Hello,

We equip server rooms in branch offices and want an uninterruptible power supply of our own: a tower unit that can also lie in a 19-inch rack. We plan 2,000 a year.

It feeds servers and switches that draw up to 1,800 VA and 1,600 W at 230 V, 50 Hz. Some of them restart after a gap of a few milliseconds, so there must be no gap when the mains fails. Full load has to run for five minutes on battery, and some sites will add an outside battery. Mains anywhere from 195 to 260 V must not drain the battery.

Use the sealed 12 V, 9 Ah blocks that our vans carry: 151 x 65 x 94 mm, 2.6 kg, 6.35 mm tabs. One technician changes them from the front, lifts no more than 25 kg and cannot reach anything at mains voltage.

In the rack it gets two units of height (88.9 mm), an opening 450 mm wide and 700 mm of depth, plugs not counted. On the floor it may be 230 mm wide, and it must stay up when someone pushes its top sideways with 50 N. The whole unit should weigh no more than 30 kg.

The load leads end in eight C14 plugs and one C20 plug; our mains lead ends in a C19 connector. We also need USB for server shutdown, a contact for the emergency-off button, and a way to read the state and switch the unit at the front.

The rooms reach 35 °C. IP20 and IEC 62040-1 apply.

We aim at 450 euros ex works with batteries, and 20,000 euros for all tooling. Our plant and regular suppliers cover the usual trades for electrical equipment: moulding, casting, machining, sheet metal and welding, extrusion, painting and plating, board assembly and wiring.

Regards,
Product management

## Design

**What the load asks of the battery**

No gap at all rules out a unit that switches over from mains to inverter, because its relay takes some milliseconds. The inverter has to feed the load all the time, from a bus that either mains or battery keeps up. I rate it at 2,000 VA and 1,800 W, a tenth above the need.

At 1,600 W and about 88% efficiency the battery gives 1.8 kW. Lead-acid blocks emptied this fast yield perhaps a third of their nominal energy. Three blocks hold 324 Wh, so 108 Wh would last 3.6 minutes. Six hold 648 Wh and give about 7. It takes six.

Six in series would float at 6 x 13.8 = 83 V, above the 60 V DC usually taken as safe to touch. I wire two strings of three, which float at 41 V. The price is current: 1,800 / (0.88 x 36) = 57 A, and 65 A when the blocks are down to 31.5 V. Each string carries half of that through its own 40 A fuse, and the plug is rated at 75 A.

**Where six blocks go in 88 mm**

In one row the blocks are 906 mm long, too deep for the rack. Stacked two long and three high they fit, but the pack would shut about 323 mm of the 440 mm front and leave little for air. Two rows of three are 453 mm long and end at about half height. The weight lies low, and the upper half is free for board, heat sinks and fans.

The width is used up. From left to right: case wall 1.2, play 0.9, tray 1.2, foam 8, block 65, lid 1.2, play 0.6, guide post 8, gap 0.7 and cover 1.2. That makes 88.0 mm.

**A battery that comes out as a drawer**

Loose blocks would mean wiring 41 V strings in a dark bay, so the whole pack is one drawer: tray, shelf, lid and a 2 mm front plate with a bow handle. Blocks weigh 15.6 kg and metal about 1.5 kg, so the drawer weighs about 17 kg, inside the 25 kg limit.

The technician takes off the front panel (two screws), pulls the battery plug, undoes four screws and draws the pack out. Without a stop, one pull too many would drop 17 kg. A lanyard of coated steel rope therefore holds the pack about 200 mm out, less than half of its 480 mm, with its centre of mass still 30 mm behind the front of the ribs. Fingers undo the lanyard's thumb screw on the bulkhead, and the second hand takes the pack from below.

The pack slides on two ribs pressed into the case floor. The tail of the tray turns up 15 degrees, so that it climbs onto the ribs when the pack goes back. A partition forms the roof and rear wall of the bay and keeps a hand from the mains wiring.

**Moving the heat**

The power board, 486 x 182 mm, stands on nine standoffs against the left wall with an insulating sheet behind it. It carries two heat sinks of the same extrusion, one for the six battery-side transistors and one for the four mains-side transistors and two boost diodes. Two 80 mm fans at the rear draw air through the front slots, the bulkhead and the fins.

Low mains is the worst case for the mains-side sink: about 100 W. Air prefers the open space beside the fins, so a plastic guide closes the fin tips and narrows the way round. I estimate 0.45 K/W, which puts the sink at 35 + 100 x 0.45 = 80 °C. This needs a heat run.

**Standing on the floor**

The unit weighs about 280 N. On its own 88 mm base a push at the top would tip it at 280 x 44 / 443 = 28 N. It needs feet. Each stand is two folded steel feet joined by a tie. The feet touch the floor out to 99 mm from the middle, and the top is 461 mm up, so it tips at 280 x 99 / 461 = 60 N.

With the pack out only 110 N are left, and 110 x 99 / 461 = 24 N would tip it. The middle of each tie is therefore folded into a tab that lies on the floor and takes a 5 mm floor screw. At 50 N the two screws together hold 50 x 461 / 99 - 110 = 123 N. Screws and plugs lie in the box, and the stands are screwed down before the case goes in.

Friction alone would hold the case lengthwise with about 45 N, and a plug pushed home can take 80 N. An M3 screw through the right foot of each stand locks it. With these two undone, the case lifts out for the rack. Eight M4 nuts in its narrow faces take rack ears.

**Making it at 2,000 a year**

A moulded front would by itself take most of the tooling money. The front panel is therefore bent sheet, slotted with standard punches, like the rest of the case.

- Pieces with countersinks, pressed ribs or rows of vents go to the turret press: chassis, front panel, bulkhead, rear panel, battery plate, tray and lid.
- Pieces with only an outline and plain holes go to the laser: cover, partition, shelf, socket cap, feet and ties.
- The case is 1.2 mm sheet with an inside bend radius of 1.2 mm throughout. Threads are pressed-in nuts, since 1.2 mm holds little more than two turns of M3.
- Cover, tray, shelf and lid are aluminium. All in steel, the unit would weigh 32 to 33 kg; these four have 733 cm3 and save 733 x (7.85 - 2.7) = 3,800 g. The chassis stays steel, since aluminium of the same thickness bends three times as far. The shelf spans only 73 mm and sags less than 0.1 mm under its three blocks.
- Visible pieces are powder coated. Tray, shelf and lid stay bare and the partition galvanised, which saves four coatings.
- The heat sinks are sawn from an extrusion, whose die this volume pays for. The bay post is sawn from flat bar.
- Insulating sheets, foam pads and the screen pane are cut with steel-rule dies. The key film is formed over its four keys and routed.

**What is bought**

Batteries, fans, mains sockets, breakers, fuses, battery connectors, display, key switches, handle, lanyard and fasteners are catalogue parts. The outlets are two snap-in strips of four C13 and one C19; the inlet is a C20. The socket for an outside battery has a 70 A fuse and a screwed cap. A rectangular battery socket would also snap in upside down and swap plus and minus, so both have a body with two cut corners, and their cut-outs match.

**Order of assembly**

1. Press nuts, studs and standoffs into the sheet pieces.
2. Lay the chassis on its left side. Fit insulator, partition with bay post, then the power board with its heat sinks, and the air guide.
3. Screw in the bulkhead and the finished rear panel, and wire up.
4. Build the pack from the open side of the tray: lower string, shelf, upper string, lid. Slide it in, screw it fast, plug it in and screw its lanyard to the bulkhead.
5. Fit the cover, then hang the front panel on its three pegs and lock it.
6. Screw feet to ties. On site, screw the stands to the floor, then lower the case into them and lock it with a screw in each.

**Check against the brief**

- 1,800 VA and 1,600 W without a gap: rated above it; to be tested.
- Five minutes at full load: about 7 estimated; to be tested.
- Mains from 195 to 260 V without using the battery: to be tested.
- Your blocks: met, six fit.
- Battery change from the front, 25 kg, no mains in reach: met, about 17 kg, and the gap of at most 9.9 mm between partition and cover keeps out a 12 mm test finger.
- Outside battery, USB, emergency-off, screen and keys: met, all fitted.
- Eight C13, one C19, C20 inlet: met.
- Rack: missed as yet, though the size fits. It is 88 mm high, 444.8 mm wide over its top peg and lower lip, and about 610 mm deep over keys and breaker buttons. The model has no rack ears. Their shape has to be worked out, and with it what carries the rear end, since ears at the front can't hold 29 kg at this depth alone.
- Floor width 230 mm: met, 204 mm.
- 50 N at the top: met with the pack in, 60 N. With the pack out it is met only with the stands screwed to the floor, which means drilling on site. Standing free, the case then tips at about 24 N while both hands are on the pack, and feet at the full 230 mm would bear only 110 x 115 / 461 = 27 N. So this stays open: we have to ask you whether every site may drill, and where one may not, the stands need another hold, such as a wall bracket.
- 30 kg: not shown yet, only estimated. The aluminium takes 3.8 kg off 32 to 33 kg and leaves 28 to 29 kg, so close to the limit that the first unit must be weighed.
- 35 °C: to be tested.
- IP20: met. The vents are 6 mm squares, and the gap beside the front panel is 5 mm; the limit is a 12.5 mm probe.
- IEC 62040-1: to be tested.
- 450 euros and 20,000 euros of tooling: not costed. Bent sheet instead of moulds, one heat sink for both places and unpainted inner pieces serve them, but the aluminium costs more than steel. Both totals have to be worked out from suppliers' prices before release.

Some weak spots remain. The lanyard stops the drawer only if the technician has screwed it on again after the last change, so the drawer still needs a catch that engages by itself. Some of the thin fixed wires bend tighter than three diameters; their paths must be redrawn with wider corners.

design.py (build123d, millimetres) builds the pieces and their assembly, and ends with product, the parts list, where each made piece names the folder of its shop programs. Its other words: bodies: what moves as one, the first standing still; joins: how the copies of a body hold; joints: a tree, each at 0 in the pose drawn; cables: drawn only; order: each copy with the way it comes from, and how far; show: about six seconds of the product at work; yearly: how many are made in a year; spec: the ratings, loads, sizes and flows of such a product. Part 1 of 2:

FILE: design.py
"""Online UPS, 2 kVA, 2U, standing as a tower. Case pieces have their origin at the middle of the lower front edge."""
from math import cos, radians, sin, tan

from build123d import *


# Case
WIDTH, HEIGHT, DEPTH = 88, 440, 595
T = 1.2  # sheet of the case; every inside bend radius is one thickness
SIDE = WIDTH / 2
INNER = SIDE - T
CASE_FRONT = 20
LIFT = 18  # the stands hold the case this far above the floor
RUNNER_X, RUNNER_Y, RUNNER_W, RUNNER_R, RUNNER_H = (-15, 15), (38, 500), 6, 2, 4.5  # ribs that the battery tray slides on, from the mouth of the bay
COVER_FLANGE_X, COVER_FLANGE_Y = 25, (90, 577)
EAR_X, EAR_Y = (-28, 28), (58, 80)  # M4 nuts for the 19-inch rack ears, which a tower goes without
END_FLANGE, SIDE_FLANGE = 16, 12
BULKHEAD_Y = 31.2
CLEAR_M3, CLEAR_M4 = 3.4, 4.5
SINK_HOLE, SINK_D = 3.7, 5.4  # countersink for an undercut M3 head
CLINCH_HOLE, CLINCH_BODY = {3: 4.2, 4: 5.4}, {3: (6.3, 1.5), 4: (7.9, 2)}
STANDOFF_D, STANDOFF_L, STANDOFF_TAP, PEG_L = 5.4, 8, 5.5, 4
FIT = 0.2  # play at each end of what stands between the flanges of the chassis
END = T + FIT
VENT, VENT_PITCH = 6, 8  # square vents in bulkhead and rear panel
BULKHEAD_VENT_Z, BULKHEAD_VENTS = 353, (9, 13)

# Front panel
PANEL_SIDE, PANEL_END, PANEL_TONGUE, PANEL_TONGUE_W, SEAM = 15, 27, 32, 56, 0.3
PANEL_FIX_X, PANEL_FIX_Y, PEG_HOLE = (-15, 15), 26, 5  # it hangs on three upright pegs, and two screws on top lock it
PANEL_LOW, PANEL_RISE, PANEL_PLAY = -2, 12, 0.8  # the lower end rises at this angle and lies over the floor of the chassis
SLOT_L, SLOT_W, SLOT_PITCH, SLOT_ROWS, SLOT_Z, SLOT_X = 20, 3, 6, 49, 154.3, 8
CORNER_SLOT_X, CORNER_SLOT_Y = 37.7, 10.5
WING_ROOT, WING_TIP, WING_ANGLE, SLIT, WING_SETBACK = 14.5, 31, 15, 2, 0.2
SCREEN, SCREEN_Z = 55, 373
LAMP_D, LAMP_Z = 3, 407
KEY, KEY_R, KEY_H, KEY_Z, KEY_PITCH, KEY_TRAVEL = 10.5, 2.5, 0.8, 327, 14, 0.25
KEY_X = [(i - 1.5) * KEY_PITCH for i in range(4)]
KEY_HOLE, SWITCH_H = 9, 8.5  # the switch ends 0.3 under the film
FILM, FILM_R = 0.3, 1
OVERLAY, OVERLAY_Z, OVERLAY_R = (70, 110), 370, 5
OVERLAY_WINDOW, OVERLAY_WINDOW_R, LAMP_NOTCH = 61, 2, 6
PANE_T, PANE_PLAY = 0.5, 0.2
LABEL, LABEL_Z = (78, 14), 307.7

# Stands
FOOT_T, FOOT_W, FOOT_H, FOOT_REACH, FOOT_NECK, FOOT_TOE = 2, 48, 103, 57.5, 13, 19
FOOT_TOP_R, FOOT_WAIST_R, FOOT_TOE_R, FOOT_CHAMFER = 8, 50, 15, 3
FOOT_X, STAND_Y = SIDE + 0.5, (40, 498)
TIE_Y, TIE_SCREW_X, TIE_SCREW_Z = 22, 23.5, 6
FLOOR_TAB, FLOOR_HOLE = (30, 22), 5.5  # the middle of the tie lies on the floor and is screwed to it
LOCK_Z = 60  # a screw through the right foot locks the case, at this height above the floor
SHELF_L, LEG_L, RELIEF = 32, 20, 2

# Battery pack: two strings of three 12 V 9 Ah blocks, 36 V, both upright, one on the floor and one on a shelf
BLOCK_L, BLOCK_W, BLOCK_H = 151, 65, 94
POLE_X, POLE_Y, POLE_H = -62, 22, 5
PAD, PAD_T, FRONT_PAD_X, REAR_PAD_X = (30, 60), 12, -6, -20
SHIELD, SHIELD_T = (56, 3 * BLOCK_L), 0.5  # insulates the terminals from the aluminium above them
HOLDER, HOLDER_X, HOLDER_DROP = (22, 34, 7), 20.5, 38  # each string's fuse lies on its front face, below the plus terminal and between two screws of the plate
TRAY_X, LID_X, TRAY_Z0 = 0.9 - INNER, 33.5, T + RUNNER_H
ROW_PITCH = T + BLOCK_H + PAD_T + SHIELD_T
DECK_Z, DECK_FLANGE = TRAY_Z0 + T + ROW_PITCH, 13
TRAY_Z1 = DECK_Z + ROW_PITCH
BLOCK_FRONT = BULKHEAD_Y + PAD_T
BLOCK_REAR = BLOCK_FRONT + 3 * BLOCK_L
TRAY_END = BLOCK_REAR + PAD_T + T
TRAY_WALL_X, TRAY_FRONT_X, LID_LAP_X = 20, 17, 0
SKI_L, SKI_ANGLE, SKI_ROOM = 20, 15, 8  # the tail of the floor is turned up, and leads the pack onto the runners
BLOCK_X = LID_X - T - BLOCK_W / 2
BLOCK_Y = [BLOCK_FRONT + (i + 0.5) * BLOCK_L for i in range(3)]
ROW_Z = [z + BLOCK_H / 2 for z in (TRAY_Z0 + T, DECK_Z)]
PLATE_W, PLATE_T, PLATE_Z = 84, 2, (7, 243)
PLATE_Y = BULKHEAD_Y - PLATE_T
HANDLE_D, HANDLE_L, HANDLE_H, HANDLE_Z, HANDLE_TAP = 8, 96, 26, 66, 10
LANYARD_AT, LANYARD_D = (-24, 284), 2  # it stops the pack before half its length is out; its thumb screw sits on the bulkhead
PACK_SCREW_X, PACK_SCREW_Z = 25.3, [24 + 50.5 * i for i in range(4)]
PLATE_VENT_Z, PACK_LEAD_Z = (90, 98, 106, 124), 208
BUSH_HOLE, BUSH_BORE, RIBBON_Z = 18, 14, 419

# Battery bay: a post at the mouth, a rail under the roof and a cheek on the end wall guide the pack, and carry it when the case is tipped
GUIDE_X, RAIL_H, CHEEK_L, BAY_END = LID_X + 0.6, 14, 32, 519
POST_W, POST_L, POST_TAP, POST_SINK = 8, 16, 8, 4.2
POST_X, POST_Y = 37.5, 41  # its screws
PARTITION_Z, PARTITION_END, PARTITION_FOOT, PARTITION_LIP = TRAY_Z1 + 1.6, 490, 250, 241
LIP_SCREW_Z = 231  # close to the root of the lip, which takes a share of the pack's weight
BAY_SENSOR_AT = (26, 100)  # on the roof, at (x, y)
FUSE_BOX, FUSE_BOX_AT, FUSE_BOX_EARS = (22, 44, 18), (-5, 120), (-28, 28)  # guards the socket for an external battery

# Power board: its x runs to the rear, its y upward
PCB_T = 2
BOARD_L, BOARD_W = 486, 182
BOARD = Plane((-SIDE + STANDOFF_L, 34, 252), x_dir=(0, 1, 0), z_dir=(1, 0, 0)).location
BOARD_HOLES = [(16, 173), (103, 173), (386, 173), (474, 173), (211, 120), (349, 51), (104, 34), (5, 31), (474, 31)]
BOARD_HOLE, COOLER_HOLE = 3.7, 3.2
SUPPORTS = [(168, 7), (169, 114), (214, 11), (280.5, 36.5), (386, 54), (419, 20), (468, 104)]  # round the transformer, between capacitors and chokes, and beside the mains terminals
SUPPORT_HOLE, SUPPORT_BASE = 4, 16
LINER, LINER_T, LINER_HOLE = (BOARD_L + 2, BOARD_W + 2), 0.5, 6
LINER_HOLES = [(x - BOARD_L / 2, y - BOARD_W / 2) for x, y in BOARD_HOLES]
COOLER_L, COOLER_W, COOLER_WALL, FIN_T, FIN_PITCH, FINS = 140, 30, 6, 1.4, 5, 14
COOLER_H = (FINS - 1) * FIN_PITCH + FIN_T
COOLER_LIFT, COOLER_SPACER_D = 6, 7  # the heat sinks stand on spacers, clear of the copper
COOLERS = [Pos(79, 95, PCB_T + COOLER_LIFT), Pos(290, 105, PCB_T + COOLER_LIFT) * Rot(0, 0, 180)]  # battery stage, mains stage
COOLER_FEET, COOLER_TOPS = ([(x, COOLER_WALL / 2) for x in (-half, half)] for half in (65, 50))
COOLER_TAP, BOND_Z = 9, 55
DEVICE_X, DEVICE_T = [20 * i - 50 for i in range(6)], 5
DEVICE_Z, SENSOR_Z = (n * FIN_PITCH + FIN_T / 2 for n in (3.5, 7.5))
LEG_PITCH, LEG_Y, LEG_HOLE = 5.45, 2.5, 1.5  # TO-247
STRIP, STRIP_T, STRIP_Z = (124, 32), 0.5, 12
STRIP_HOLES = [(x, DEVICE_Z - STRIP_Z) for x in DEVICE_X]
DEVICES = [cooler * Pos(x, -STRIP_T) for cooler in COOLERS for x in DEVICE_X]
MOSFETS, DIODES, IGBTS = DEVICES[:6], [DEVICES[i] for i in (11, 8)], [DEVICES[i] for i in (10, 9, 7, 6)]
TERMINALS = {"BAT+": (12, 12), "GND": (12, 52), "L_IN": (438, 10), "N_IN": (460, 10), "PE": (449, 92), "L_OUT": (456, 108), "N": (400, 18)}
HEADERS = {"display": (26, 175), "fan 1": (440, 175), "fan 2": (454, 175), "stop": (426, 175), "usb": (332, 175),
           "sensor 1": (153.5, 123), "sensor 2": (241, 170), "sensor 3": (153.5, 114)}
CLIP_X, CLIP_Y, LEADS_Z = -18, (402, 520), 431

# Air guide, placed like the power board: it closes the fins of the mains heat sink, and its two wings shut the way round them
DUCT_T, DUCT_X, DUCT_Y, DUCT_ARM = 1, 354, (-26, 184), 14
DUCT_MARGIN = 7.5  # from its screws to the edge, 2.5 d
DUCT_Z = (PCB_T + 1, PCB_T + COOLER_LIFT + COOLER_H, PCB_T + 75.5)  # over the board, on the heat sink, under the cover
DUCT_NOTCHES = [((DUCT_Y[0], -17), (26, 44)), ((172, DUCT_Y[1]), (0, 25))]  # for the battery cables and the signal leads, as (y, z)

# Display board: its z points to the front
DISPLAY_SIZE, DISPLAY_T, DISPLAY_Z = (74, 104), 1.6, 372
DISPLAY = Plane.XZ.location * Pos(0, 0, -STANDOFF_L - DISPLAY_T)
DISPLAY_HOLES = [(x, z) for x in (-31, 31) for z in (KEY_Z, 417)]
LCD, LCD_T, LCD_PIN_Z, LCD_PINS, PIN_PITCH, PIN_HOLE = 62, 6, 400, 8, 2.54, 1
DISPLAY_HEADER = (0, 414)

# Rear panel: places as (x, z), cut-outs as (width, height)
C13_CUT, C13_PITCH = (32.5, 24.8), 27  # IEC 60320 sheet F
STRIP_CUT = (C13_CUT[0], C13_CUT[1] + 3 * C13_PITCH)
C19_CUT, C20_CUT = (32.5, 29), (32.5, 24.8)
DC_CUT, USB_CUT, STOP_CUT = (32, 16), (16, 16), (16, 10)
DC_MOUTH, DC_KEY, DC_POLE_X, DC_BARREL, PLUG_GRIP, PLUG_DROP = (28, 12), 4, 8, 9, 0.04, 22
CAP, CAP_SCREW_X = (64, 24), (-26, 26)  # the plate over the external battery socket
STRIPS_AT, C19_AT, C20_AT = [(-18.5, 68), (18.5, 68)], (-18.5, 146), (18.5, 146)
BREAKER_AT, OUTLET_BREAKER_AT, BREAKER_D, EARTH_AT = (18.5, 178), (-18.5, 178), 12, (0, 199)
EXTERNAL_AT, USB_AT, STOP_AT, PACK_SOCKET_AT = (0, 224), (-18.5, 256), (18.5, 256), (10, 284)
SOCKET_DEPTH, SOCKET_GRIP, TAB_L, TAB_X = 22, T + 0.2, 8, 9  # the barbs leave room for the powder
FAN, FAN_T, FAN_HOLES, FAN_Z, FAN_HUB = 80, 25, 71.5, (312, 394), 34  # 80 mm fan, holes on a 71.5 mm square
FAN_CORNERS = [(x, y) for x in (-FAN_HOLES / 2, FAN_HOLES / 2) for y in (-FAN_HOLES / 2, FAN_HOLES / 2)]
FAN_CLEAR, FAN_BORE = 5.2, 4.3
FLOOR_EARTH_AT, LUG_T, M4_NUT_H = (-20, 548), 0.8, 3.2  # the chassis has an earth stud too, at (x, y)

ON_Z = (Align.CENTER, Align.CENTER, Align.MIN)
UNDER_Z = (Align.CENTER, Align.CENTER, Align.MAX)
PLAN, FLANK, FACE = Plane.XY, Plane.YZ, Plane.XZ


def front(x, z, y=0):
    """A seat on a face that looks forward."""
    return Pos(x, y, z) * Rot(90, 0, 0)


def rear(x, z, y=DEPTH):
    """A seat on a face that looks backward."""
    return Plane((x, y, z), x_dir=(-1, 0, 0), z_dir=(0, 1, 0)).location


def ends(x, y, out=0):
    """Seats on the bottom and the top of the case."""
    return [Pos(x, y, -out) * Rot(180, 0, 0), Pos(x, y, HEIGHT + out)]


def sunk(seats, depth):
    return [seat * Pos(0, 0, -depth) for seat in seats]


FLIP = Rot(180, 0, 0)
PANEL_SCREWS = [Pos(x, PANEL_FIX_Y, HEIGHT + T) for x in PANEL_FIX_X]
PEGS = [Pos(x, PANEL_FIX_Y) for x in PANEL_FIX_X] + [Pos(0, PANEL_FIX_Y, HEIGHT - T)]
EAR_SCREWS = [s for x in EAR_X for y in EAR_Y for s in ends(x, y)]
COVER_SCREWS = [s for y in (99, 255, 411, 567) for s in ends(32, y)]
BULKHEAD_SCREWS = [ends(x, 40)[1] for x in (-25, 25)]
POST_SCREWS = [ends(POST_X, POST_Y)[0], Pos(POST_X, POST_Y, PARTITION_Z + T)]
WALL_SCREWS = [ends(x, BAY_END + 10)[0] for x in (-30, 15)]
REAR_SCREWS = [s for x in (-25, 25) for s in ends(x, 586)]
PARTITION_SCREWS = [front(x, LIP_SCREW_Z, BULKHEAD_Y) for x in (-25, 25)]
PLATE_SCREWS = [front(POST_X, z, PLATE_Y) for z in (48, 190, 235)] + [front(-35, LIP_SCREW_Z, PLATE_Y)]
POST_THREADS = sunk(POST_SCREWS, T) + sunk(PLATE_SCREWS[:2], PLATE_T)
TRAY_SCREWS, LID_SCREWS = ([front(x, z, PLATE_Y) for z in PACK_SCREW_Z] for x in (-PACK_SCREW_X, PACK_SCREW_X))
LID_REAR_SCREWS = [rear(8, z + BLOCK_H / 2 + POLE_H, TRAY_END + T) for z in ROW_Z]  # their tips lie above the blocks
DECK_TRAY_SCREWS, DECK_LID_SCREWS = ([Pos(x, y, DECK_Z - 7.5) * Rot(0, turn, 0) for y in BLOCK_Y] for x, turn in ((TRAY_X, -90), (LID_X, 90)))
HANDLE_SCREWS = [rear(0, HANDLE_Z + z, BULKHEAD_Y) for z in (-HANDLE_L / 2, HANDLE_L / 2)]
EYES = [front(*LANYARD_AT, BULKHEAD_Y) * Rot(0, 0, 180), TRAY_SCREWS[3]]  # the ends of the lanyard
ROOF_STUDS = [Pos(*FUSE_BOX_AT, PARTITION_Z) * Pos(0, y) for y in FUSE_BOX_EARS] + [Pos(*BAY_SENSOR_AT, PARTITION_Z)]
CAP_POSTS = [rear(*EXTERNAL_AT, DEPTH - T) * Pos(x, 0) for x in CAP_SCREW_X]
BOND = Pos(-COOLER_L / 2, COOLER_WALL / 2, BOND_Z) * Rot(0, -90, 0) * Rot(0, 0, 180)  # the earth screw in the end of a heat sink
STUDS = [Pos(-SIDE, y, 242) * Rot(0, 90, 0) for y in (48, 303, 363)]
STANDOFFS = [BOARD * Pos(x, y, -STANDOFF_L) for x, y in BOARD_HOLES]
SPACERS = [front(x, z) * FLIP for x, z in DISPLAY_HOLES]
FANS = [rear(0, z, DEPTH - T) for z in FAN_Z]
FAN_SCREWS = [fan * Pos(x, y, T) for fan in FANS for x, y in FAN_CORNERS]
TIE_SCREWS = [front(x, TIE_SCREW_Z, TIE_Y) for x in (-TIE_SCREW_X, TIE_SCREW_X)]
LOCK_SCREWS = [Pos(FOOT_X + FOOT_T, y + FOOT_W / 2, LOCK_Z - LIFT) * Rot(0, 90, 0) for y in STAND_Y]
BUSHES = [front(0, PACK_LEAD_Z, PLATE_Y), front(0, RIBBON_Z, BULKHEAD_Y)]
EARTHS = [rear(*EARTH_AT) * FLIP, Pos(*FLOOR_EARTH_AT)]


def nuts_in(piece, screws, depth):
    """Clinch nuts on the far face of a piece, which lies this deep under the screws."""
    return [(piece, seat * FLIP) for seat in sunk(screws, depth)]


CASE_NUTS = (nuts_in("Chassis", PANEL_SCREWS, 2 * T) + nuts_in("Cover", COVER_SCREWS, END + T) + nuts_in("Rear panel", REAR_SCREWS, END + T)
             + nuts_in("Bulkhead", BULKHEAD_SCREWS, END + T) + nuts_in("Bulkhead", PLATE_SCREWS[2:3], PLATE_T + T)
             + nuts_in("Partition", PARTITION_SCREWS, 2 * T) + nuts_in("Partition", PLATE_SCREWS[3:], PLATE_T + 2 * T)
             + nuts_in("Partition", WALL_SCREWS, END + T) + nuts_in("Battery shelf", DECK_TRAY_SCREWS + DECK_LID_SCREWS, 2 * T)
             + nuts_in("Cover", LOCK_SCREWS, FOOT_X + FOOT_T - INNER))
EAR_NUTS = nuts_in("Chassis", EAR_SCREWS, T)
PACK_NUTS = nuts_in("Battery tray", TRAY_SCREWS, PLATE_T + T) + nuts_in("Battery tray", LID_REAR_SCREWS, 2 * T) + nuts_in("Battery lid", LID_SCREWS, PLATE_T + T) + nuts_in("Bulkhead", EYES[:1], T)


def folded(plane, points, start, end, t=T):
    """A bent sheet. Its section lies on the plane, to the left of the points, and runs from start to end."""
    p = [Vector(point) for point in points]
    left = [Vector(0, 0, 1).cross(b - a).normalized() for a, b in zip(p, p[1:])]
    sides = list(zip(left[:1] + left, left + left[-1:]))
    q = [corner + (m + n) * (t / (1 + m.dot(n))) for corner, (m, n) in zip(p, sides)]
    with BuildPart() as sheet:
        with BuildSketch(plane.offset(start)):
            Polygon(*p, *q[::-1], align=None)
            for a, b, (m, n) in list(zip(p, q, sides))[1:-1]:
                outer, inner = (a, b) if m.cross(n).Z > 0 else (b, a)
                fillet(vertices().sort_by_distance(outer)[0], 2 * t)
                fillet(vertices().sort_by_distance(inner)[0], t)
        extrude(amount=end - start)
    return sheet.part


def slab(x, y, z, mode=Mode.ADD):
    """A box between two values on each axis."""
    with Locations((min(x), min(y), min(z))):
        Box(*(max(v) - min(v) for v in (x, y, z)), align=Align.MIN, mode=mode)


def holes(seats, d, depth=T):
    with Locations(*seats):
        Cylinder(d / 2, depth, align=UNDER_Z, mode=Mode.SUBTRACT)


def windows(seats, size):
    with Locations(*seats):
        Box(*size, T, align=UNDER_Z, mode=Mode.SUBTRACT)


def countersinks(seats):
    holes(seats, SINK_HOLE)
    with Locations(*seats):
        Cone(SINK_HOLE / 2, SINK_D / 2, (SINK_D - SINK_HOLE) / 2, align=UNDER_Z, mode=Mode.SUBTRACT)


def nut_holes(piece, nuts=CASE_NUTS, d=3):
    holes([seat for on, seat in nuts if on == piece], CLINCH_HOLE[d])


# Sheet metal

def make_chassis():
    with BuildPart() as chassis:
        add(folded(FACE, [(INNER, HEIGHT), (-SIDE, HEIGHT), (-SIDE, 0), (INNER, 0)], -DEPTH, -CASE_FRONT))
        for z, mode in ((TRAY_Z0, Mode.ADD), (TRAY_Z0 - T, Mode.SUBTRACT)):
            with BuildSketch(PLAN.offset(z)):
                with Locations(*[(x, sum(RUNNER_Y) / 2) for x in RUNNER_X]):
                    RectangleRounded(RUNNER_W, RUNNER_Y[1] - RUNNER_Y[0], RUNNER_R)
            extrude(amount=-RUNNER_H, taper=-45, mode=mode)
        countersinks(COVER_SCREWS + BULKHEAD_SCREWS + REAR_SCREWS + WALL_SCREWS + POST_SCREWS[:1])
        nut_holes("Chassis")
        nut_holes("Chassis", EAR_NUTS, 4)
        holes([s * FLIP for s in STANDOFFS], STANDOFF_D)
        holes([s * FLIP for s in PEGS], CLINCH_HOLE[3])
        holes([s * FLIP for s in STUDS], 3)
        holes([EARTHS[1] * FLIP], 4)
    return chassis.part


def make_cover():
    y0, y1 = COVER_FLANGE_Y
    with BuildPart() as cover:
        add(folded(FACE, [(COVER_FLANGE_X, END), (SIDE, END), (SIDE, HEIGHT - END), (COVER_FLANGE_X, HEIGHT - END)], -y1, -y0))
        slab((INNER, SIDE), (CASE_FRONT, DEPTH), (4 * T, HEIGHT - 4 * T))
        for y in ((CASE_FRONT, y0 - RELIEF), (y1 + RELIEF, DEPTH)):
            slab((INNER, SIDE), y, (T + SEAM, HEIGHT - T - SEAM))
        nut_holes("Cover")
    return cover.part


def bent_slot(*parts):
    """The room of a slot that runs through a bend: each part is a plane, and where the slot starts and ends on it."""
    with BuildPart() as slot:
        for plane, start, end in parts:
            with BuildSketch(plane):
                with Locations(((start + end) / 2, 0)):
                    SlotOverall(end - start, SLOT_W)
            extrude(amount=2 * T, both=True)
    return [slot.part, mirror(slot.part, FLANK, mode=Mode.PRIVATE)]

def make_front_panel():
    rows = [SLOT_Z + (i - (SLOT_ROWS - 1) / 2) * SLOT_PITCH for i in range(SLOT_ROWS)]
    wing, middle, low = WING_TIP - WING_ROOT, SLOT_X + SLOT_L / 2, T + PANEL_PLAY
    knee = (low - PANEL_LOW) / tan(radians(PANEL_RISE))
    wing_tip = (WING_ROOT + wing * cos(radians(WING_ANGLE)), wing * sin(radians(WING_ANGLE)))
    on_wing = Plane(Pos(WING_ROOT, 0) * Rot(0, 0, WING_ANGLE) * front(-WING_ROOT, 0))
    wing_slots = bent_slot((FACE, SLOT_X, middle), (on_wing, middle - SLOT_W, SLOT_X + SLOT_L))
    corner_slots = bent_slot((FACE, CORNER_SLOT_X, SIDE + SLOT_W), (FLANK.offset(INNER), -SLOT_W, CORNER_SLOT_Y))
    with BuildPart() as panel:
        add(folded(PLAN, [(0, 0), (SIDE, 0), (SIDE, PANEL_SIDE)], PANEL_LOW + 3 * T, HEIGHT - T))
        add(folded(FLANK, [(PANEL_END, HEIGHT + T), (0, HEIGHT + T), (0, PANEL_LOW), (knee, low), (PANEL_END, low)], 0, SIDE - 2 * T))
        slab((INNER, SIDE), (2 * T, PANEL_SIDE), (PANEL_LOW + T, HEIGHT - SEAM))
        slab((0, SIDE), (2 * T, PANEL_END), (HEIGHT, HEIGHT + T))
        for z in (low, HEIGHT):
            slab((0, PANEL_TONGUE_W / 2), (PANEL_END, PANEL_TONGUE), (z, z + T))
        # a slit on three sides frees the wing, which is bent inward
        slab((WING_ROOT - SLIT / 2, WING_TIP - WING_SETBACK + SLIT), (0, T), (rows[0] - SLIT / 2, rows[-1] + SLIT / 2), Mode.SUBTRACT)
        add(folded(PLAN, [(0, 0), (WING_ROOT, 0), wing_tip], rows[0] + SLIT / 2, rows[-1] - SLIT / 2))
        mirror(about=FLANK)
        windows([front(0, SCREEN_Z)], (SCREEN, SCREEN))
        holes([front(0, LAMP_Z)], LAMP_D)
        holes([front(x, KEY_Z) for x in KEY_X], KEY_HOLE)
        holes([s * FLIP for s in SPACERS], STANDOFF_D)
        countersinks(PANEL_SCREWS)
        holes(sunk(PEGS, -PEG_L), PEG_HOLE, PEG_L)
        add([Pos(0, 0, z) * slot for slots, at in ((wing_slots, rows[1:-1]), (corner_slots, rows)) for slot in slots for z in at], mode=Mode.SUBTRACT)
    return panel.part

def make_bulkhead():
    y0, y1 = BULKHEAD_Y, BULKHEAD_Y + END_FLANGE
    with BuildPart() as bulkhead:
        add(folded(FLANK, [(y1, HEIGHT - END), (y0, HEIGHT - END), (y0, PARTITION_Z + SEAM)], T - INNER, INNER - SEAM))
        add(front(*PACK_SOCKET_AT, y0) * keyed(DC_CUT, T), mode=Mode.SUBTRACT)
        holes(BUSHES[1:], BUSH_HOLE)
        holes(sunk(PLATE_SCREWS[3:], PLATE_T), CLEAR_M4)
        countersinks(PARTITION_SCREWS)
        nut_holes("Bulkhead")
        nut_holes("Bulkhead", PACK_NUTS, 4)
        windows([front(0, BULKHEAD_VENT_Z, y0) * v for v in GridLocations(VENT_PITCH, VENT_PITCH, *BULKHEAD_VENTS).local_locations], (VENT, VENT))
    return bulkhead.part


def make_rear_panel():
    x, y0, y1 = INNER - SEAM, DEPTH - END_FLANGE, DEPTH - SIDE_FLANGE
    grille = [v for v in GridLocations(VENT_PITCH, VENT_PITCH, 9, 9).local_locations if v.position.length < FAN / 2 - VENT / 2]
    with BuildPart() as panel:
        add(folded(FLANK, [(y0, END), (DEPTH, END), (DEPTH, HEIGHT - END), (y0, HEIGHT - END)], 2 * T - x, x - 2 * T))
        add(folded(PLAN, [(x, y1), (x, DEPTH), (-x, DEPTH), (-x, y1)], END + 2 * T, HEIGHT - END - 2 * T))
        windows([rear(*at) for at in STRIPS_AT], STRIP_CUT)
        add(rear(*EXTERNAL_AT) * keyed(DC_CUT, T), mode=Mode.SUBTRACT)
        for at, cut in ((C19_AT, C19_CUT), (C20_AT, C20_CUT), (USB_AT, USB_CUT), (STOP_AT, STOP_CUT)):
            windows([rear(*at)], cut)
        holes(FAN_SCREWS, FAN_CLEAR)
        holes([rear(*BREAKER_AT), rear(*OUTLET_BREAKER_AT)], BREAKER_D + 0.3)
        holes([s * FLIP for s in CAP_POSTS], CLINCH_HOLE[3])
        holes([rear(*EARTH_AT)], 4)
        nut_holes("Rear panel")
        windows([rear(0, z) * v for z in FAN_Z for v in grille], (VENT, VENT))
    return panel.part


def make_socket_cap():
    with BuildPart() as cap:
        with BuildSketch():
            RectangleRounded(*CAP, 3)
            with Locations(*[(x, 0) for x in CAP_SCREW_X]):
                Circle(CLEAR_M3 / 2, mode=Mode.SUBTRACT)
        extrude(amount=T)
    return cap.part


def make_partition():
    """Roof and end wall of the battery bay: with the pack out, no hand gets to the mains."""
    left, right, y, z = 2 * T - INNER, GUIDE_X - T, BULKHEAD_Y + T, PARTITION_Z
    mouth, sill = BULKHEAD_Y + POST_L, TRAY_Z0 + RELIEF
    with BuildPart() as partition:
        add(folded(FLANK, [(y, PARTITION_LIP), (y, z), (BAY_END, z), (BAY_END, END), (BAY_END + END_FLANGE, END)], left, right))
        slab((COVER_FLANGE_X - 1, right), (BAY_END, BAY_END + END_FLANGE), (END, sill), Mode.SUBTRACT)
        add(folded(FACE, [(-INNER, PARTITION_FOOT), (-INNER, z), (0, z)], -PARTITION_END, -y - 2 * T))
        add(folded(FACE, [(0, z), (GUIDE_X, z), (GUIDE_X, z - RAIL_H)], CHEEK_L + RELIEF - BAY_END, -mouth - RELIEF))
        add(folded(PLAN, [(0, BAY_END), (GUIDE_X, BAY_END), (GUIDE_X, BAY_END - CHEEK_L)], sill, z - 2 * T))
        slab((right, INNER - SEAM), (y + 2 * T + RELIEF, mouth), (z, z + T))
        holes(sunk(STUDS, -2 * T) + POST_SCREWS[1:], CLEAR_M3)
        holes([s * FLIP for s in ROOF_STUDS], 3)
        nut_holes("Partition")
    return partition.part


def make_bay_post():
    with BuildPart() as post:
        slab((GUIDE_X, GUIDE_X + POST_W), (BULKHEAD_Y, BULKHEAD_Y + POST_L), (T, PARTITION_Z))
        holes(POST_THREADS, 3, POST_TAP)
        with Locations(*POST_THREADS):
            Cone(1.5, POST_SINK / 2, POST_SINK / 2 - 1.5, align=UNDER_Z, mode=Mode.SUBTRACT)
    return post.part


def make_battery_tray():
    x, y, root = TRAY_X, BULKHEAD_Y, BLOCK_REAR + 1
    tip = (root + SKI_L * cos(radians(SKI_ANGLE)), TRAY_Z0 + SKI_L * sin(radians(SKI_ANGLE)))
    with BuildPart() as tray:
        add(folded(FACE, [(TRAY_WALL_X, TRAY_Z1), (x, TRAY_Z1), (x, TRAY_Z0), (TRAY_WALL_X, TRAY_Z0)], 2 * T - TRAY_END, -y - 2 * T))
        add(folded(PLAN, [(TRAY_WALL_X, TRAY_END), (x, TRAY_END), (x, y), (-TRAY_FRONT_X, y)], TRAY_Z0 + 2 * T, TRAY_Z1 - 2 * T))
        slab((x, TRAY_WALL_X), (root - RELIEF, TRAY_END), (TRAY_Z0, TRAY_Z0 + SKI_ROOM), Mode.SUBTRACT)
        add(folded(FLANK, [(root - RELIEF, TRAY_Z0), (root, TRAY_Z0), tip], x + 2 * T + RELIEF, TRAY_WALL_X))
        nut_holes("Battery tray", PACK_NUTS, 4)
        countersinks(DECK_TRAY_SCREWS)
    return tray.part


def make_battery_shelf():
    """It carries the upper string, and ties the lid to the tray."""
    x0, x1, low = TRAY_X + T, LID_X - T, DECK_Z - DECK_FLANGE
    with BuildPart() as shelf:
        add(folded(FACE, [(x1, low), (x1, DECK_Z), (x0, DECK_Z), (x0, low)], -BLOCK_REAR, -BLOCK_FRONT))
        nut_holes("Battery shelf")
    return shelf.part


def make_battery_lid():
    x, y0, y1 = LID_X - SIDE_FLANGE, BULKHEAD_Y, TRAY_END + T
    with BuildPart() as lid:
        add(folded(FACE, [(x, TRAY_Z0), (LID_X, TRAY_Z0), (LID_X, TRAY_Z1), (x, TRAY_Z1)], 2 * T - y1, -y0 - 2 * T))
        add(folded(PLAN, [(TRAY_FRONT_X, y0), (LID_X, y0), (LID_X, y1), (LID_LAP_X, y1)], TRAY_Z0 + 2 * T, TRAY_Z1 - 2 * T))
        slab((LID_LAP_X, LID_X), (BLOCK_REAR, y1), (TRAY_Z0, TRAY_Z0 + SKI_ROOM), Mode.SUBTRACT)
        nut_holes("Battery lid", PACK_NUTS, 4)
        holes(LID_REAR_SCREWS, CLEAR_M4)
        countersinks(DECK_LID_SCREWS)
    return lid.part


def make_battery_plate():
    with BuildPart() as plate:
        slab((-PLATE_W / 2, PLATE_W / 2), (PLATE_Y, BULKHEAD_Y), PLATE_Z)
        holes(TRAY_SCREWS + LID_SCREWS + HANDLE_SCREWS, CLEAR_M4, PLATE_T)
        holes(PLATE_SCREWS, CLEAR_M3 + 0.3, PLATE_T)
        holes(BUSHES[:1], BUSH_HOLE, PLATE_T)
        with BuildSketch(FACE.offset(-BULKHEAD_Y)):
            with Locations(*[(0, z) for z in PLATE_VENT_Z]):
                SlotOverall(SLOT_L, SLOT_W)
        extrude(amount=PLATE_T, mode=Mode.SUBTRACT)
    return plate.part


def make_right_foot():
    """A channel whose web bears on the case. The web ends in a shelf under the case, with a leg that takes the tie."""
    t, c, leg_y = FOOT_T, FOOT_CHAMFER, TIE_Y + FOOT_T
    web_end, edge = LIFT + 2 * t, 2.5 * t
    knee = FOOT_TOE + FOOT_REACH - FOOT_NECK  # the slope is 45 degrees
    with BuildPart() as foot:
        add(folded(PLAN, [(FOOT_REACH, FOOT_W), (0, FOOT_W), (0, 0), (FOOT_REACH, 0)], 0, FOOT_H, t))
        slab((0, 2 * t), (0, FOOT_W), (0, web_end), Mode.SUBTRACT)
        for y in ((0, t), (FOOT_W - t, FOOT_W)):
            slab((0, 2 * t), y, (0, web_end - RELIEF))
        with BuildSketch(FACE):
            Polygon((0, c), (c, 0), (FOOT_REACH - c, 0), (FOOT_REACH, c), (FOOT_REACH, FOOT_TOE), (FOOT_NECK, knee), (FOOT_NECK, FOOT_H), (0, FOOT_H), align=None)
            for corner, radius in (((FOOT_REACH, FOOT_TOE), FOOT_TOE_R), ((FOOT_NECK, knee), FOOT_WAIST_R), ((FOOT_NECK, FOOT_H), FOOT_TOP_R)):
                fillet(vertices().sort_by_distance(corner)[0], radius)
        extrude(amount=-FOOT_W, mode=Mode.INTERSECT)
        add(folded(FACE, [(0, web_end), (0, LIFT), (LEG_L + RELIEF - SHELF_L, LIFT)], edge - FOOT_W, -edge, t))
        slab((-SHELF_L, -2 * t), (leg_y + 2 * t, FOOT_W - edge), (LIFT - t, LIFT))
        add(folded(FLANK, [(leg_y + 3 * t, LIFT), (leg_y, LIFT), (leg_y, 0)], -SHELF_L, LEG_L - SHELF_L, t))
        holes([front(TIE_SCREW_X - FOOT_X, TIE_SCREW_Z, leg_y)], CLINCH_HOLE[4], t)
        holes([Pos(t, FOOT_W / 2, LOCK_Z) * Rot(0, 90, 0)], CLEAR_M3, t)  # one blank serves both feet, so the left one has this hole too
    return foot.part


def make_left_foot():
    return mirror(make_right_foot(), FLANK)


def make_tie():
    half, back = FLOOR_TAB[0] / 2, TIE_Y + FOOT_T
    with BuildPart() as tie:
        slab((-SIDE, SIDE), (TIE_Y, TIE_Y + FOOT_T), (0, LIFT - FOOT_T))
        chamfer(edges().filter_by(Axis.Y), FOOT_CHAMFER)
        slab((-half - RELIEF, half + RELIEF), (TIE_Y, back), (0, 3 * FOOT_T), Mode.SUBTRACT)
        add(folded(FLANK, [(back - FLOOR_TAB[1], 0), (back, 0), (back, LIFT - FOOT_T)], -half, half, FOOT_T))
        holes([Pos(0, back - FLOOR_TAB[1] / 2, FOOT_T)], FLOOR_HOLE, FOOT_T)
        holes(TIE_SCREWS, CLEAR_M4, FOOT_T)
    return tie.part


# Films and pads

def key_pillows(z):
    """The four embossed keys, standing on the height z."""
    with BuildPart() as pillows:
        with BuildSketch(PLAN.offset(z + KEY_H)):
            with Locations(*[(x, KEY_Z - OVERLAY_Z) for x in KEY_X]):
                RectangleRounded(KEY, KEY, KEY_R)
        extrude(amount=-KEY_H, taper=-25)
    return pillows.part


def make_key_overlay():
    with BuildPart() as overlay:
        with BuildSketch():
            RectangleRounded(*OVERLAY, OVERLAY_R)
            with Locations((0, SCREEN_Z - OVERLAY_Z)):
                RectangleRounded(OVERLAY_WINDOW, OVERLAY_WINDOW, OVERLAY_WINDOW_R, mode=Mode.SUBTRACT)
            with Locations((0, LAMP_Z - OVERLAY_Z - LAMP_NOTCH / 2)):
                SlotCenterToCenter(LAMP_NOTCH, LAMP_NOTCH, rotation=90, mode=Mode.SUBTRACT)
        extrude(amount=FILM)
        add(key_pillows(FILM))
        add(key_pillows(0), mode=Mode.SUBTRACT)
    return overlay.part


def make_screen_pane():
    """It fills the opening of the overlay, and shuts the panel over screen and lamp."""
    side, tab = OVERLAY_WINDOW - 2 * PANE_PLAY, LAMP_NOTCH - 2 * PANE_PLAY
    with BuildPart() as pane:
        with BuildSketch():
            RectangleRounded(side, side, OVERLAY_WINDOW_R)
            RectangleRounded(tab, LAMP_Z - SCREEN_Z + tab / 2, tab / 2 - PANE_PLAY, align=(Align.CENTER, Align.MIN))
        extrude(amount=PANE_T)
    return pane.part


def film(size, t, points=(), d=0):
    with BuildPart() as piece:
        with BuildSketch():
            RectangleRounded(*size, FILM_R)
            if points:
                with Locations(*points):
                    Circle(d / 2, mode=Mode.SUBTRACT)
        extrude(amount=t)
    return piece.part


def make_label():
    return film(LABEL, FILM)


def make_liner():  # insulates the power board from the chassis
    return film(LINER, LINER_T, LINER_HOLES, LINER_HOLE)


def make_thermal_strip():
    return film(STRIP, STRIP_T, STRIP_HOLES, CLEAR_M3)


def make_foam_pad():
    return film(PAD, PAD_T)


def make_terminal_shield():
    return film(SHIELD, SHIELD_T)


def make_air_guide():
    t, (low, top, high) = DUCT_T, DUCT_Z
    start, base = COOLERS[1].position.X - COOLER_L / 2, COOLERS[1].position.Y
    tips, edge = base - COOLER_W - 0.5, base + t
    with BuildPart() as guide:
        add(folded(FLANK, [(tips, low), (tips, top), (base - COOLER_WALL / 2 + DUCT_MARGIN, top)], start, DUCT_X - 2 * t, t))
        add(folded(PLAN, [(DUCT_X, DUCT_Y[0]), (DUCT_X, tips), (start, tips)], low, top - 2 * t, t))
        slab((DUCT_X - t, DUCT_X), (DUCT_Y[0], tips - 2 * t), (low, high))
        add(folded(FACE, [(DUCT_X - DUCT_ARM, top), (DUCT_X, top), (DUCT_X, low)], -DUCT_Y[1], -edge, t))
        for y, z in DUCT_NOTCHES:
            slab((DUCT_X - t, DUCT_X + t), y, z, Mode.SUBTRACT)
        holes([COOLERS[1] * Pos(x, y, COOLER_H + t) for x, y in COOLER_TOPS], CLEAR_M3, t)
    return guide.part


# Boards and heat sinks

def cooler_section():
    with BuildSketch() as section:
        Rectangle(COOLER_WALL, COOLER_H, align=Align.MIN)
        with Locations(*[(0, i * FIN_PITCH) for i in range(FINS)]):
            Rectangle(COOLER_W, FIN_T, align=Align.MIN)
        fillet(vertices().filter_by_position(Axis.X, COOLER_WALL, COOLER_WALL), 1.5)
        fillet(vertices().group_by(Axis.X)[-1], 0.6)
    return section.face()


def cooler_threads():
    """Blind threads for the board, the air guide and the earth wire."""
    return [Pos(x, y) * FLIP for x, y in COOLER_FEET] + [Pos(x, y, COOLER_H) for x, y in COOLER_TOPS] + [BOND]


def make_heat_sink():
    with BuildPart() as sink:
        with BuildSketch(FLANK):
            add(cooler_section())
        extrude(amount=COOLER_L / 2, both=True)
        holes([front(x, DEVICE_Z) for x in DEVICE_X] + [front(0, SENSOR_Z)], 3, COOLER_W)
        holes(cooler_threads(), 3, COOLER_TAP)
    return sink.part


def legs(count):
    return [Pos(x, -LEG_Y, -COOLER_LIFT) for x in ((-LEG_PITCH, LEG_PITCH) if count == 2 else (-LEG_PITCH, 0, LEG_PITCH))]

def make_power_board():
    with BuildPart() as board:
        Box(BOARD_L, BOARD_W, PCB_T, align=Align.MIN)
        holes([Pos(x, y, PCB_T) for x, y in BOARD_HOLES], BOARD_HOLE, PCB_T)
        holes([c * Pos(x, y, -COOLER_LIFT) for c in COOLERS for x, y in COOLER_FEET], COOLER_HOLE, PCB_T)
        holes([d * leg for d in MOSFETS + IGBTS for leg in legs(3)] + [d * leg for d in DIODES for leg in legs(2)], LEG_HOLE, PCB_T)
        holes([Pos(x, y, PCB_T) for x, y in SUPPORTS], SUPPORT_HOLE, PCB_T)
    return board.part


def lcd_pins():
    return [((i - (LCD_PINS - 1) / 2) * PIN_PITCH, LCD_PIN_Z) for i in range(LCD_PINS)]


def make_display_board():
    with BuildPart() as board:
        with Locations((0, DISPLAY_Z)):
            Box(*DISPLAY_SIZE, DISPLAY_T, align=ON_Z)
        holes([Pos(x, z, DISPLAY_T) for x, z in DISPLAY_HOLES], BOARD_HOLE, DISPLAY_T)
        holes([Pos(x, z, DISPLAY_T) for x, z in lcd_pins()], PIN_HOLE, DISPLAY_T)
    return board.part


# Bought parts

def make_to247(count):
    with BuildPart() as device:
        slab((-8, 8), (-DEVICE_T, 0), (DEVICE_Z - 15, DEVICE_Z + 6))
        holes([rear(0, DEVICE_Z, 0)], 3.6, DEVICE_T)
        with Locations(*sunk(legs(count), PCB_T + 1.5)):
            Cylinder(LEG_HOLE / 2 - 0.05, 14, align=ON_Z)  # round legs
    return device.part


def make_lcd():
    with BuildPart() as lcd:
        Box(LCD, LCD, LCD_T, align=ON_Z)
        with Locations(*[(x, z - SCREEN_Z) for x, z in lcd_pins()]):
            Box(0.6, 0.6, DISPLAY_T + 1.5, align=UNDER_Z)
    return lcd.part


def make_key_switch():
    with BuildPart() as switch:
        Box(6, 6, 3.5, align=ON_Z)
        holes([Pos(0, 0, 3.5)], 3.6, 1 + KEY_TRAVEL)
    return switch.part


def make_key_plunger():
    with BuildPart() as plunger:
        with Locations((0, 0, SWITCH_H)):
            Cylinder(1.75, SWITCH_H - 2.5, align=UNDER_Z)
    return plunger.part


def make_battery():
    with BuildPart() as battery:
        Box(BLOCK_L, BLOCK_W, BLOCK_H)
        fillet(edges(), 2)
        for y in (-POLE_Y, POLE_Y):  # 6.35 mm tabs
            slab((POLE_X - 8, POLE_X - 7.2), (y - 3.2, y + 3.2), (BLOCK_H / 2, BLOCK_H / 2 + POLE_H))
            slab((POLE_X - 8, POLE_X), (y - 3.2, y + 3.2), (BLOCK_H / 2 + POLE_H - 0.8, BLOCK_H / 2 + POLE_H))
    return battery.part


def snap_in(cut, tabs):
    """The body of a snap-in socket: a flange, two barbs behind the panel, and tabs at the back."""
    w, h = cut[0] - 0.2, cut[1] - 0.2
    with BuildPart() as body:
        Box(w + 3, h + 3, 2, align=ON_Z)
        Box(w, h, SOCKET_DEPTH, align=UNDER_Z)
        with BuildSketch(FLANK):
            Polygon((-h / 2 - 0.6, -SOCKET_GRIP), (-h / 2, -T - 5), (h / 2, -T - 5), (h / 2 + 0.6, -SOCKET_GRIP), align=None)
        extrude(amount=4, both=True)
        for x in tabs:
            slab((x - 0.4, x + 0.4), (-3.15, 3.15), (-SOCKET_DEPTH - TAB_L, -SOCKET_DEPTH))
    return body.part

def make_outlet_strip():
    with BuildPart() as strip:
        add(snap_in(STRIP_CUT, (-TAB_X, 0, TAB_X)))
        with BuildSketch(PLAN.offset(2)):
            with GridLocations(0, C13_PITCH, 1, 4):  # IEC 60320 C13
                RectangleRounded(30, 22, 3)
                Polygon((-11.5, -7.8), (11.5, -7.8), (11.5, 3), (6.7, 7.8), (-6.7, 7.8), (-11.5, 3), align=None, mode=Mode.SUBTRACT)
                with Locations((-7, -2), (7, -2), (0, 2)):
                    Rectangle(2.5, 5)
        extrude(amount=-18, mode=Mode.SUBTRACT)
    return strip.part


def coupler_16a(cut, inlet):
    """IEC 60320 C19 outlet or C20 inlet."""
    with BuildPart() as socket:
        add(snap_in(cut, (-TAB_X, 0, TAB_X)))
        with BuildSketch(PLAN.offset(2)):
            RectangleRounded(*((29, 21) if inlet else (31, 26)), 3.5)
            if not inlet:
                RectangleRounded(28, 20, 3.5, mode=Mode.SUBTRACT)
            with Locations((-6.5, -4), (6.5, -4), (0, 4)):
                Rectangle(*((5, 2) if inlet else (6, 2.5)), mode=Mode.SUBTRACT if inlet else Mode.ADD)
        extrude(amount=-20, mode=Mode.SUBTRACT)
    return socket.part


def small_socket(cut, mouth):
    with BuildPart() as socket:
        add(snap_in(cut, (-cut[0] / 4, cut[0] / 4)))
        with Locations((0, 0, 2)):
            Box(*mouth, 14, align=UNDER_Z, mode=Mode.SUBTRACT)
    return socket.part


def keyed(size, deep, top=0):
    """A block with two cut corners, which fits one way only."""
    with BuildPart() as block:
        with Locations((0, 0, top)):
            Box(*size, deep, align=UNDER_Z)
        chamfer(edges().filter_by(Axis.Z).group_by(Axis.Y)[-1], DC_KEY)
    return block.part


def keyed_nose(grip=0):
    """Two cut corners let the battery plug in one way only."""
    return keyed((DC_MOUTH[0] + grip, DC_MOUTH[1] + grip), 14, 2)


def make_battery_socket():
    with BuildPart() as socket:
        add(snap_in(DC_CUT, ()))
        with Locations(*[(x, DC_CUT[1] / 2 - 0.1) for x in (0.1 - DC_CUT[0] / 2, DC_CUT[0] / 2 - 0.1)]):  # the body is keyed like its cut-out
            Box(DC_KEY * 2 ** 0.5, DC_KEY * 2 ** 0.5, SOCKET_DEPTH, rotation=(0, 0, 45), align=UNDER_Z, mode=Mode.SUBTRACT)
        add(keyed_nose(), mode=Mode.SUBTRACT)
        with Locations(*[(x, 0, -SOCKET_DEPTH) for x in (-DC_POLE_X, DC_POLE_X)]):  # crimp barrels for 16 mm2
            Cylinder(DC_BARREL / 2, TAB_L, align=UNDER_Z)
    return socket.part


def make_battery_plug():
    with BuildPart() as plug:
        slab((-16, 16), (-PLUG_DROP, 8), (2, 18))
        add(keyed_nose(PLUG_GRIP))
    return plug.part


def make_handle():
    half, high = HANDLE_L / 2, HANDLE_H - HANDLE_D / 2
    with BuildPart() as handle:
        with BuildLine(FLANK):
            FilletPolyline((-half, 0), (-half, high), (half, high), (half, 0), radius=HANDLE_D)
        with BuildSketch(), Locations((0, -half)):
            Circle(HANDLE_D / 2)
        sweep()
        holes([Pos(0, y) * FLIP for y in (-half, half)], 4, HANDLE_TAP)
    return handle.part


def make_fuse_box():
    with BuildPart() as box:
        Box(*FUSE_BOX, align=ON_Z)
        Box(10, 2 * FUSE_BOX_EARS[1] + 10, 2, align=ON_Z)
        holes([Pos(0, y, 2) for y in FUSE_BOX_EARS], CLEAR_M3, 2)
    return box.part


def make_support():
    """An adhesive base, a pillar, and a barb that locks over the board."""
    low, r = T + LINER_T - STANDOFF_L, SUPPORT_HOLE / 2 - 0.05
    with BuildPart() as support:
        with BuildSketch(FACE):
            Polygon((0, low), (SUPPORT_BASE / 2, low), (SUPPORT_BASE / 2, low + 1), (3, low + 1), (3, 0), (r, 0), (r, PCB_T), (r + 0.4, PCB_T), (1, PCB_T + 4), (0, PCB_T + 4), align=None)
        revolve()
    return support.part


def make_breaker():
    with BuildPart() as breaker:
        slab((-14, 14), (-8, 8), (-T - SOCKET_DEPTH - 10, -T))
        with Locations((0, 0, -T)):
            Cylinder(BREAKER_D / 2, 10, align=ON_Z)
            Cylinder(3.5, 15, align=ON_Z)
        with Locations(*[(x, 0, -T - SOCKET_DEPTH - 10) for x in (-TAB_X, TAB_X)]):
            Box(0.8, 6.3, TAB_L, align=UNDER_Z)
    return breaker.part


def make_fan_frame():
    with BuildPart() as frame:
        with BuildSketch():
            RectangleRounded(FAN, FAN, 4)
            Circle(FAN / 2 - 1.5, mode=Mode.SUBTRACT)
            with Locations(*FAN_CORNERS):
                Circle(FAN_BORE / 2, mode=Mode.SUBTRACT)
        extrude(amount=-FAN_T)
        with BuildSketch():
            Circle(FAN_HUB / 2)
            for angle in (0, 90):
                Rectangle(FAN - 2, 3, rotation=angle)
        extrude(amount=-3)
        Cylinder(4, 15, align=UNDER_Z)
    return frame.part


def make_fan_rotor():
    with BuildPart() as rotor:
        with Locations((0, 0, -3.1)):
            Cylinder(FAN_HUB / 2, 20, align=UNDER_Z)
        holes([Pos(0, 0, 0)], 8.1, 15.1)
        with PolarLocations(25, 7), Locations((0, 0, -13)):
            Box(22, 20, 1, rotation=(45, 0, 0))
    return rotor.part


def make_bush(t):
    with BuildPart() as bush:
        Cylinder(BUSH_HOLE / 2, t, align=UNDER_Z)
        with Locations((0, 0, 0), (0, 0, -t - 1.5)):
            Cylinder(BUSH_HOLE / 2 + 1.5, 1.5, align=ON_Z)
        Hole(BUSH_BORE / 2)
    return bush.part


def make_lug(d):
    """A ring for a screw of this size, with a barrel that ends 4 d from it."""
    with BuildPart() as lug:
        Cylinder(d + 0.5, LUG_T, align=ON_Z)
        slab((-2.5, 2.5), (0, 4 * d), (0, LUG_T))
        slab((-2.5, 2.5), (2.25 * d, 4 * d), (0, 4))
        Hole(d / 2 + 0.15)
    return lug.part


def make_fuse_holder():
    with BuildPart() as holder:
        Box(*HOLDER, align=ON_Z)
    return holder.part


def make_clip():
    with BuildPart() as clip:
        Box(19, 10, 12.5, align=UNDER_Z)
        slab((-8, 8), (-5, 5), (-11, -1.5), Mode.SUBTRACT)
    return clip.part


def pan_screw(d, length, head, high):
    with BuildPart() as screw:
        Cylinder(head / 2, high, align=ON_Z)
        fillet(edges().sort_by(Axis.Z)[-1], high * 0.6)
        with Locations((0, 0, high)):
            for angle in (0, 90):
                Box(head / 2, d / 5, high / 2, rotation=(0, 0, angle), align=UNDER_Z, mode=Mode.SUBTRACT)
        Cylinder(d / 2, length, align=UNDER_Z)
    return screw.part


def make_thumb_screw():
    with BuildPart() as screw:
        Cylinder(4, 3.5, align=ON_Z)
        with Locations((0, 0, 3.5)):
            Cylinder(8, 6, align=ON_Z)
        Cylinder(2, 6, align=UNDER_Z)
    return screw.part


def make_flat_screw():
    with BuildPart() as screw:
        Cone(1.5, SINK_D / 2, T, align=UNDER_Z)
        Cylinder(1.5, 5, align=UNDER_Z)
        for angle in (0, 90):
            Box(2.8, 0.6, 0.8, rotation=(0, 0, angle), align=UNDER_Z, mode=Mode.SUBTRACT)
    return screw.part


def nut(d, flats, high):
    with BuildPart() as part:
        with BuildSketch():
            RegularPolygon(flats / 2, 6, major_radius=False)
            Circle(d / 2, mode=Mode.SUBTRACT)
        extrude(amount=high)
    return part.part


def pin(d, length, bore=0):
    with BuildPart() as part:
        Cylinder(d / 2, length, align=ON_Z)
        if bore:
            Hole(bore / 2)
    return part.part


def make_standoff():
    with BuildPart() as standoff:
        Cylinder(STANDOFF_D / 2, STANDOFF_L, align=ON_Z)
        holes([Pos(0, 0, STANDOFF_L)], 3, STANDOFF_TAP)
    return standoff.part


def make_clinch_nut(d):
    across, high = CLINCH_BODY[d]
    with BuildPart() as part:
        Cylinder(across / 2, high, align=ON_Z)
        Cylinder(CLINCH_HOLE[d] / 2, 0.9, align=UNDER_Z)
        Hole(d / 2)
    return part.part


BLOCKS = [Pos(BLOCK_X, y, z) * Rot(0, 0, 90) for z in ROW_Z for y in BLOCK_Y]
TOP_PADS = [Pos(BLOCK_X, y, z + BLOCK_H / 2) for z in ROW_Z for y in BLOCK_Y]
SIDE_PADS = [Pos(TRAY_X + T, y, z) * Rot(0, 90, 0) for z in ROW_Z for y in BLOCK_Y]
END_PADS = [rear(FRONT_PAD_X, z, BULKHEAD_Y) for z in ROW_Z] + [front(REAR_PAD_X, z, TRAY_END - T) for z in ROW_Z]
HOLDERS = [front(HOLDER_X, z + BLOCK_H / 2 - HOLDER_DROP - HOLDER[1] / 2, BLOCK_FRONT) for z in ROW_Z]
KEYS = [DISPLAY * Pos(x, KEY_Z, DISPLAY_T) for x in KEY_X]
SENSORS = [BOARD * cooler * front(0, SENSOR_Z) * Rot(0, 0, -90) for cooler in COOLERS] + [ROOF_STUDS[2] * Pos(0, 0, T)]
SINK_LUG = BOARD * COOLERS[1] * BOND
# The inlet's earth lies first on its stud, under a nut of its own
LUGS = [stud * Pos(0, 0, T + LUG_T + i * (LUG_T + M4_NUT_H)) * Rot(0, 0, turn) for stud, turns in zip(EARTHS, ((90, -90), (-90, 0))) for i, turn in enumerate(turns)]
UP = Pos(0, 0, LIFT)

if __name__ == "__main__":
    flat_screw, m3x6, m3x10, m3x16 = make_flat_screw(), *(pan_screw(3, length, 5.6, 2.4) for length in (6, 10, 16))
    m4x6, m4x8, fan_screw = pan_screw(4, 6, 8, 3.1), pan_screw(4, 8, 8, 3.1), pan_screw(4.8, 13, 9.1, 3.9)
    standoff, stud, peg, earth_stud = make_standoff(), pin(3, 8), pin(CLINCH_HOLE[3], PEG_L, 3), pin(4, 12)  # without their flush heads
    m3_nut, m4_nut, m3_clinch, m4_clinch = nut(3, 5.5, 2.4), nut(4, 7, M4_NUT_H), make_clinch_nut(3), make_clinch_nut(4)
    washer, lug, small_lug, holder, clip = pin(8, LUG_T, 4.3), make_lug(4), make_lug(3), make_fuse_holder(), make_clip()
    support, spacer, shield = make_support(), pin(COOLER_SPACER_D, COOLER_LIFT, COOLER_HOLE), make_terminal_shield()
    breaker, breaker_nut = make_breaker(), nut(BREAKER_D, 15, 3)
    left_foot, right_foot, tie = make_left_foot(), make_right_foot(), make_tie()
    battery, pad, heat_sink, strip = make_battery(), make_foam_pad(), make_heat_sink(), make_thermal_strip()
    transistor, diode, switch, plunger = make_to247(3), make_to247(2), make_key_switch(), make_key_plunger()
    outlets, dc_socket, fan_frame, fan_rotor = make_outlet_strip(), make_battery_socket(), make_fan_frame(), make_fan_rotor()
    assembly = Compound(children=[
        UP * make_chassis(),  # Chassis-1
        UP * make_cover(),  # Cover-1
        UP * make_front_panel(),  # Front panel-1
        UP * make_bulkhead(),  # Bulkhead-1
        UP * make_rear_panel(),  # Rear panel-1
        UP * rear(*EXTERNAL_AT, DEPTH - T + PEG_L) * make_socket_cap(),  # Socket cap-1
        UP * make_partition(),  # Partition-1
        UP * make_bay_post(),  # Bay post-1
        UP * make_battery_tray(),  # Battery tray-1
        UP * make_battery_shelf(),  # Battery shelf-1
        UP * make_battery_lid(),  # Battery lid-1
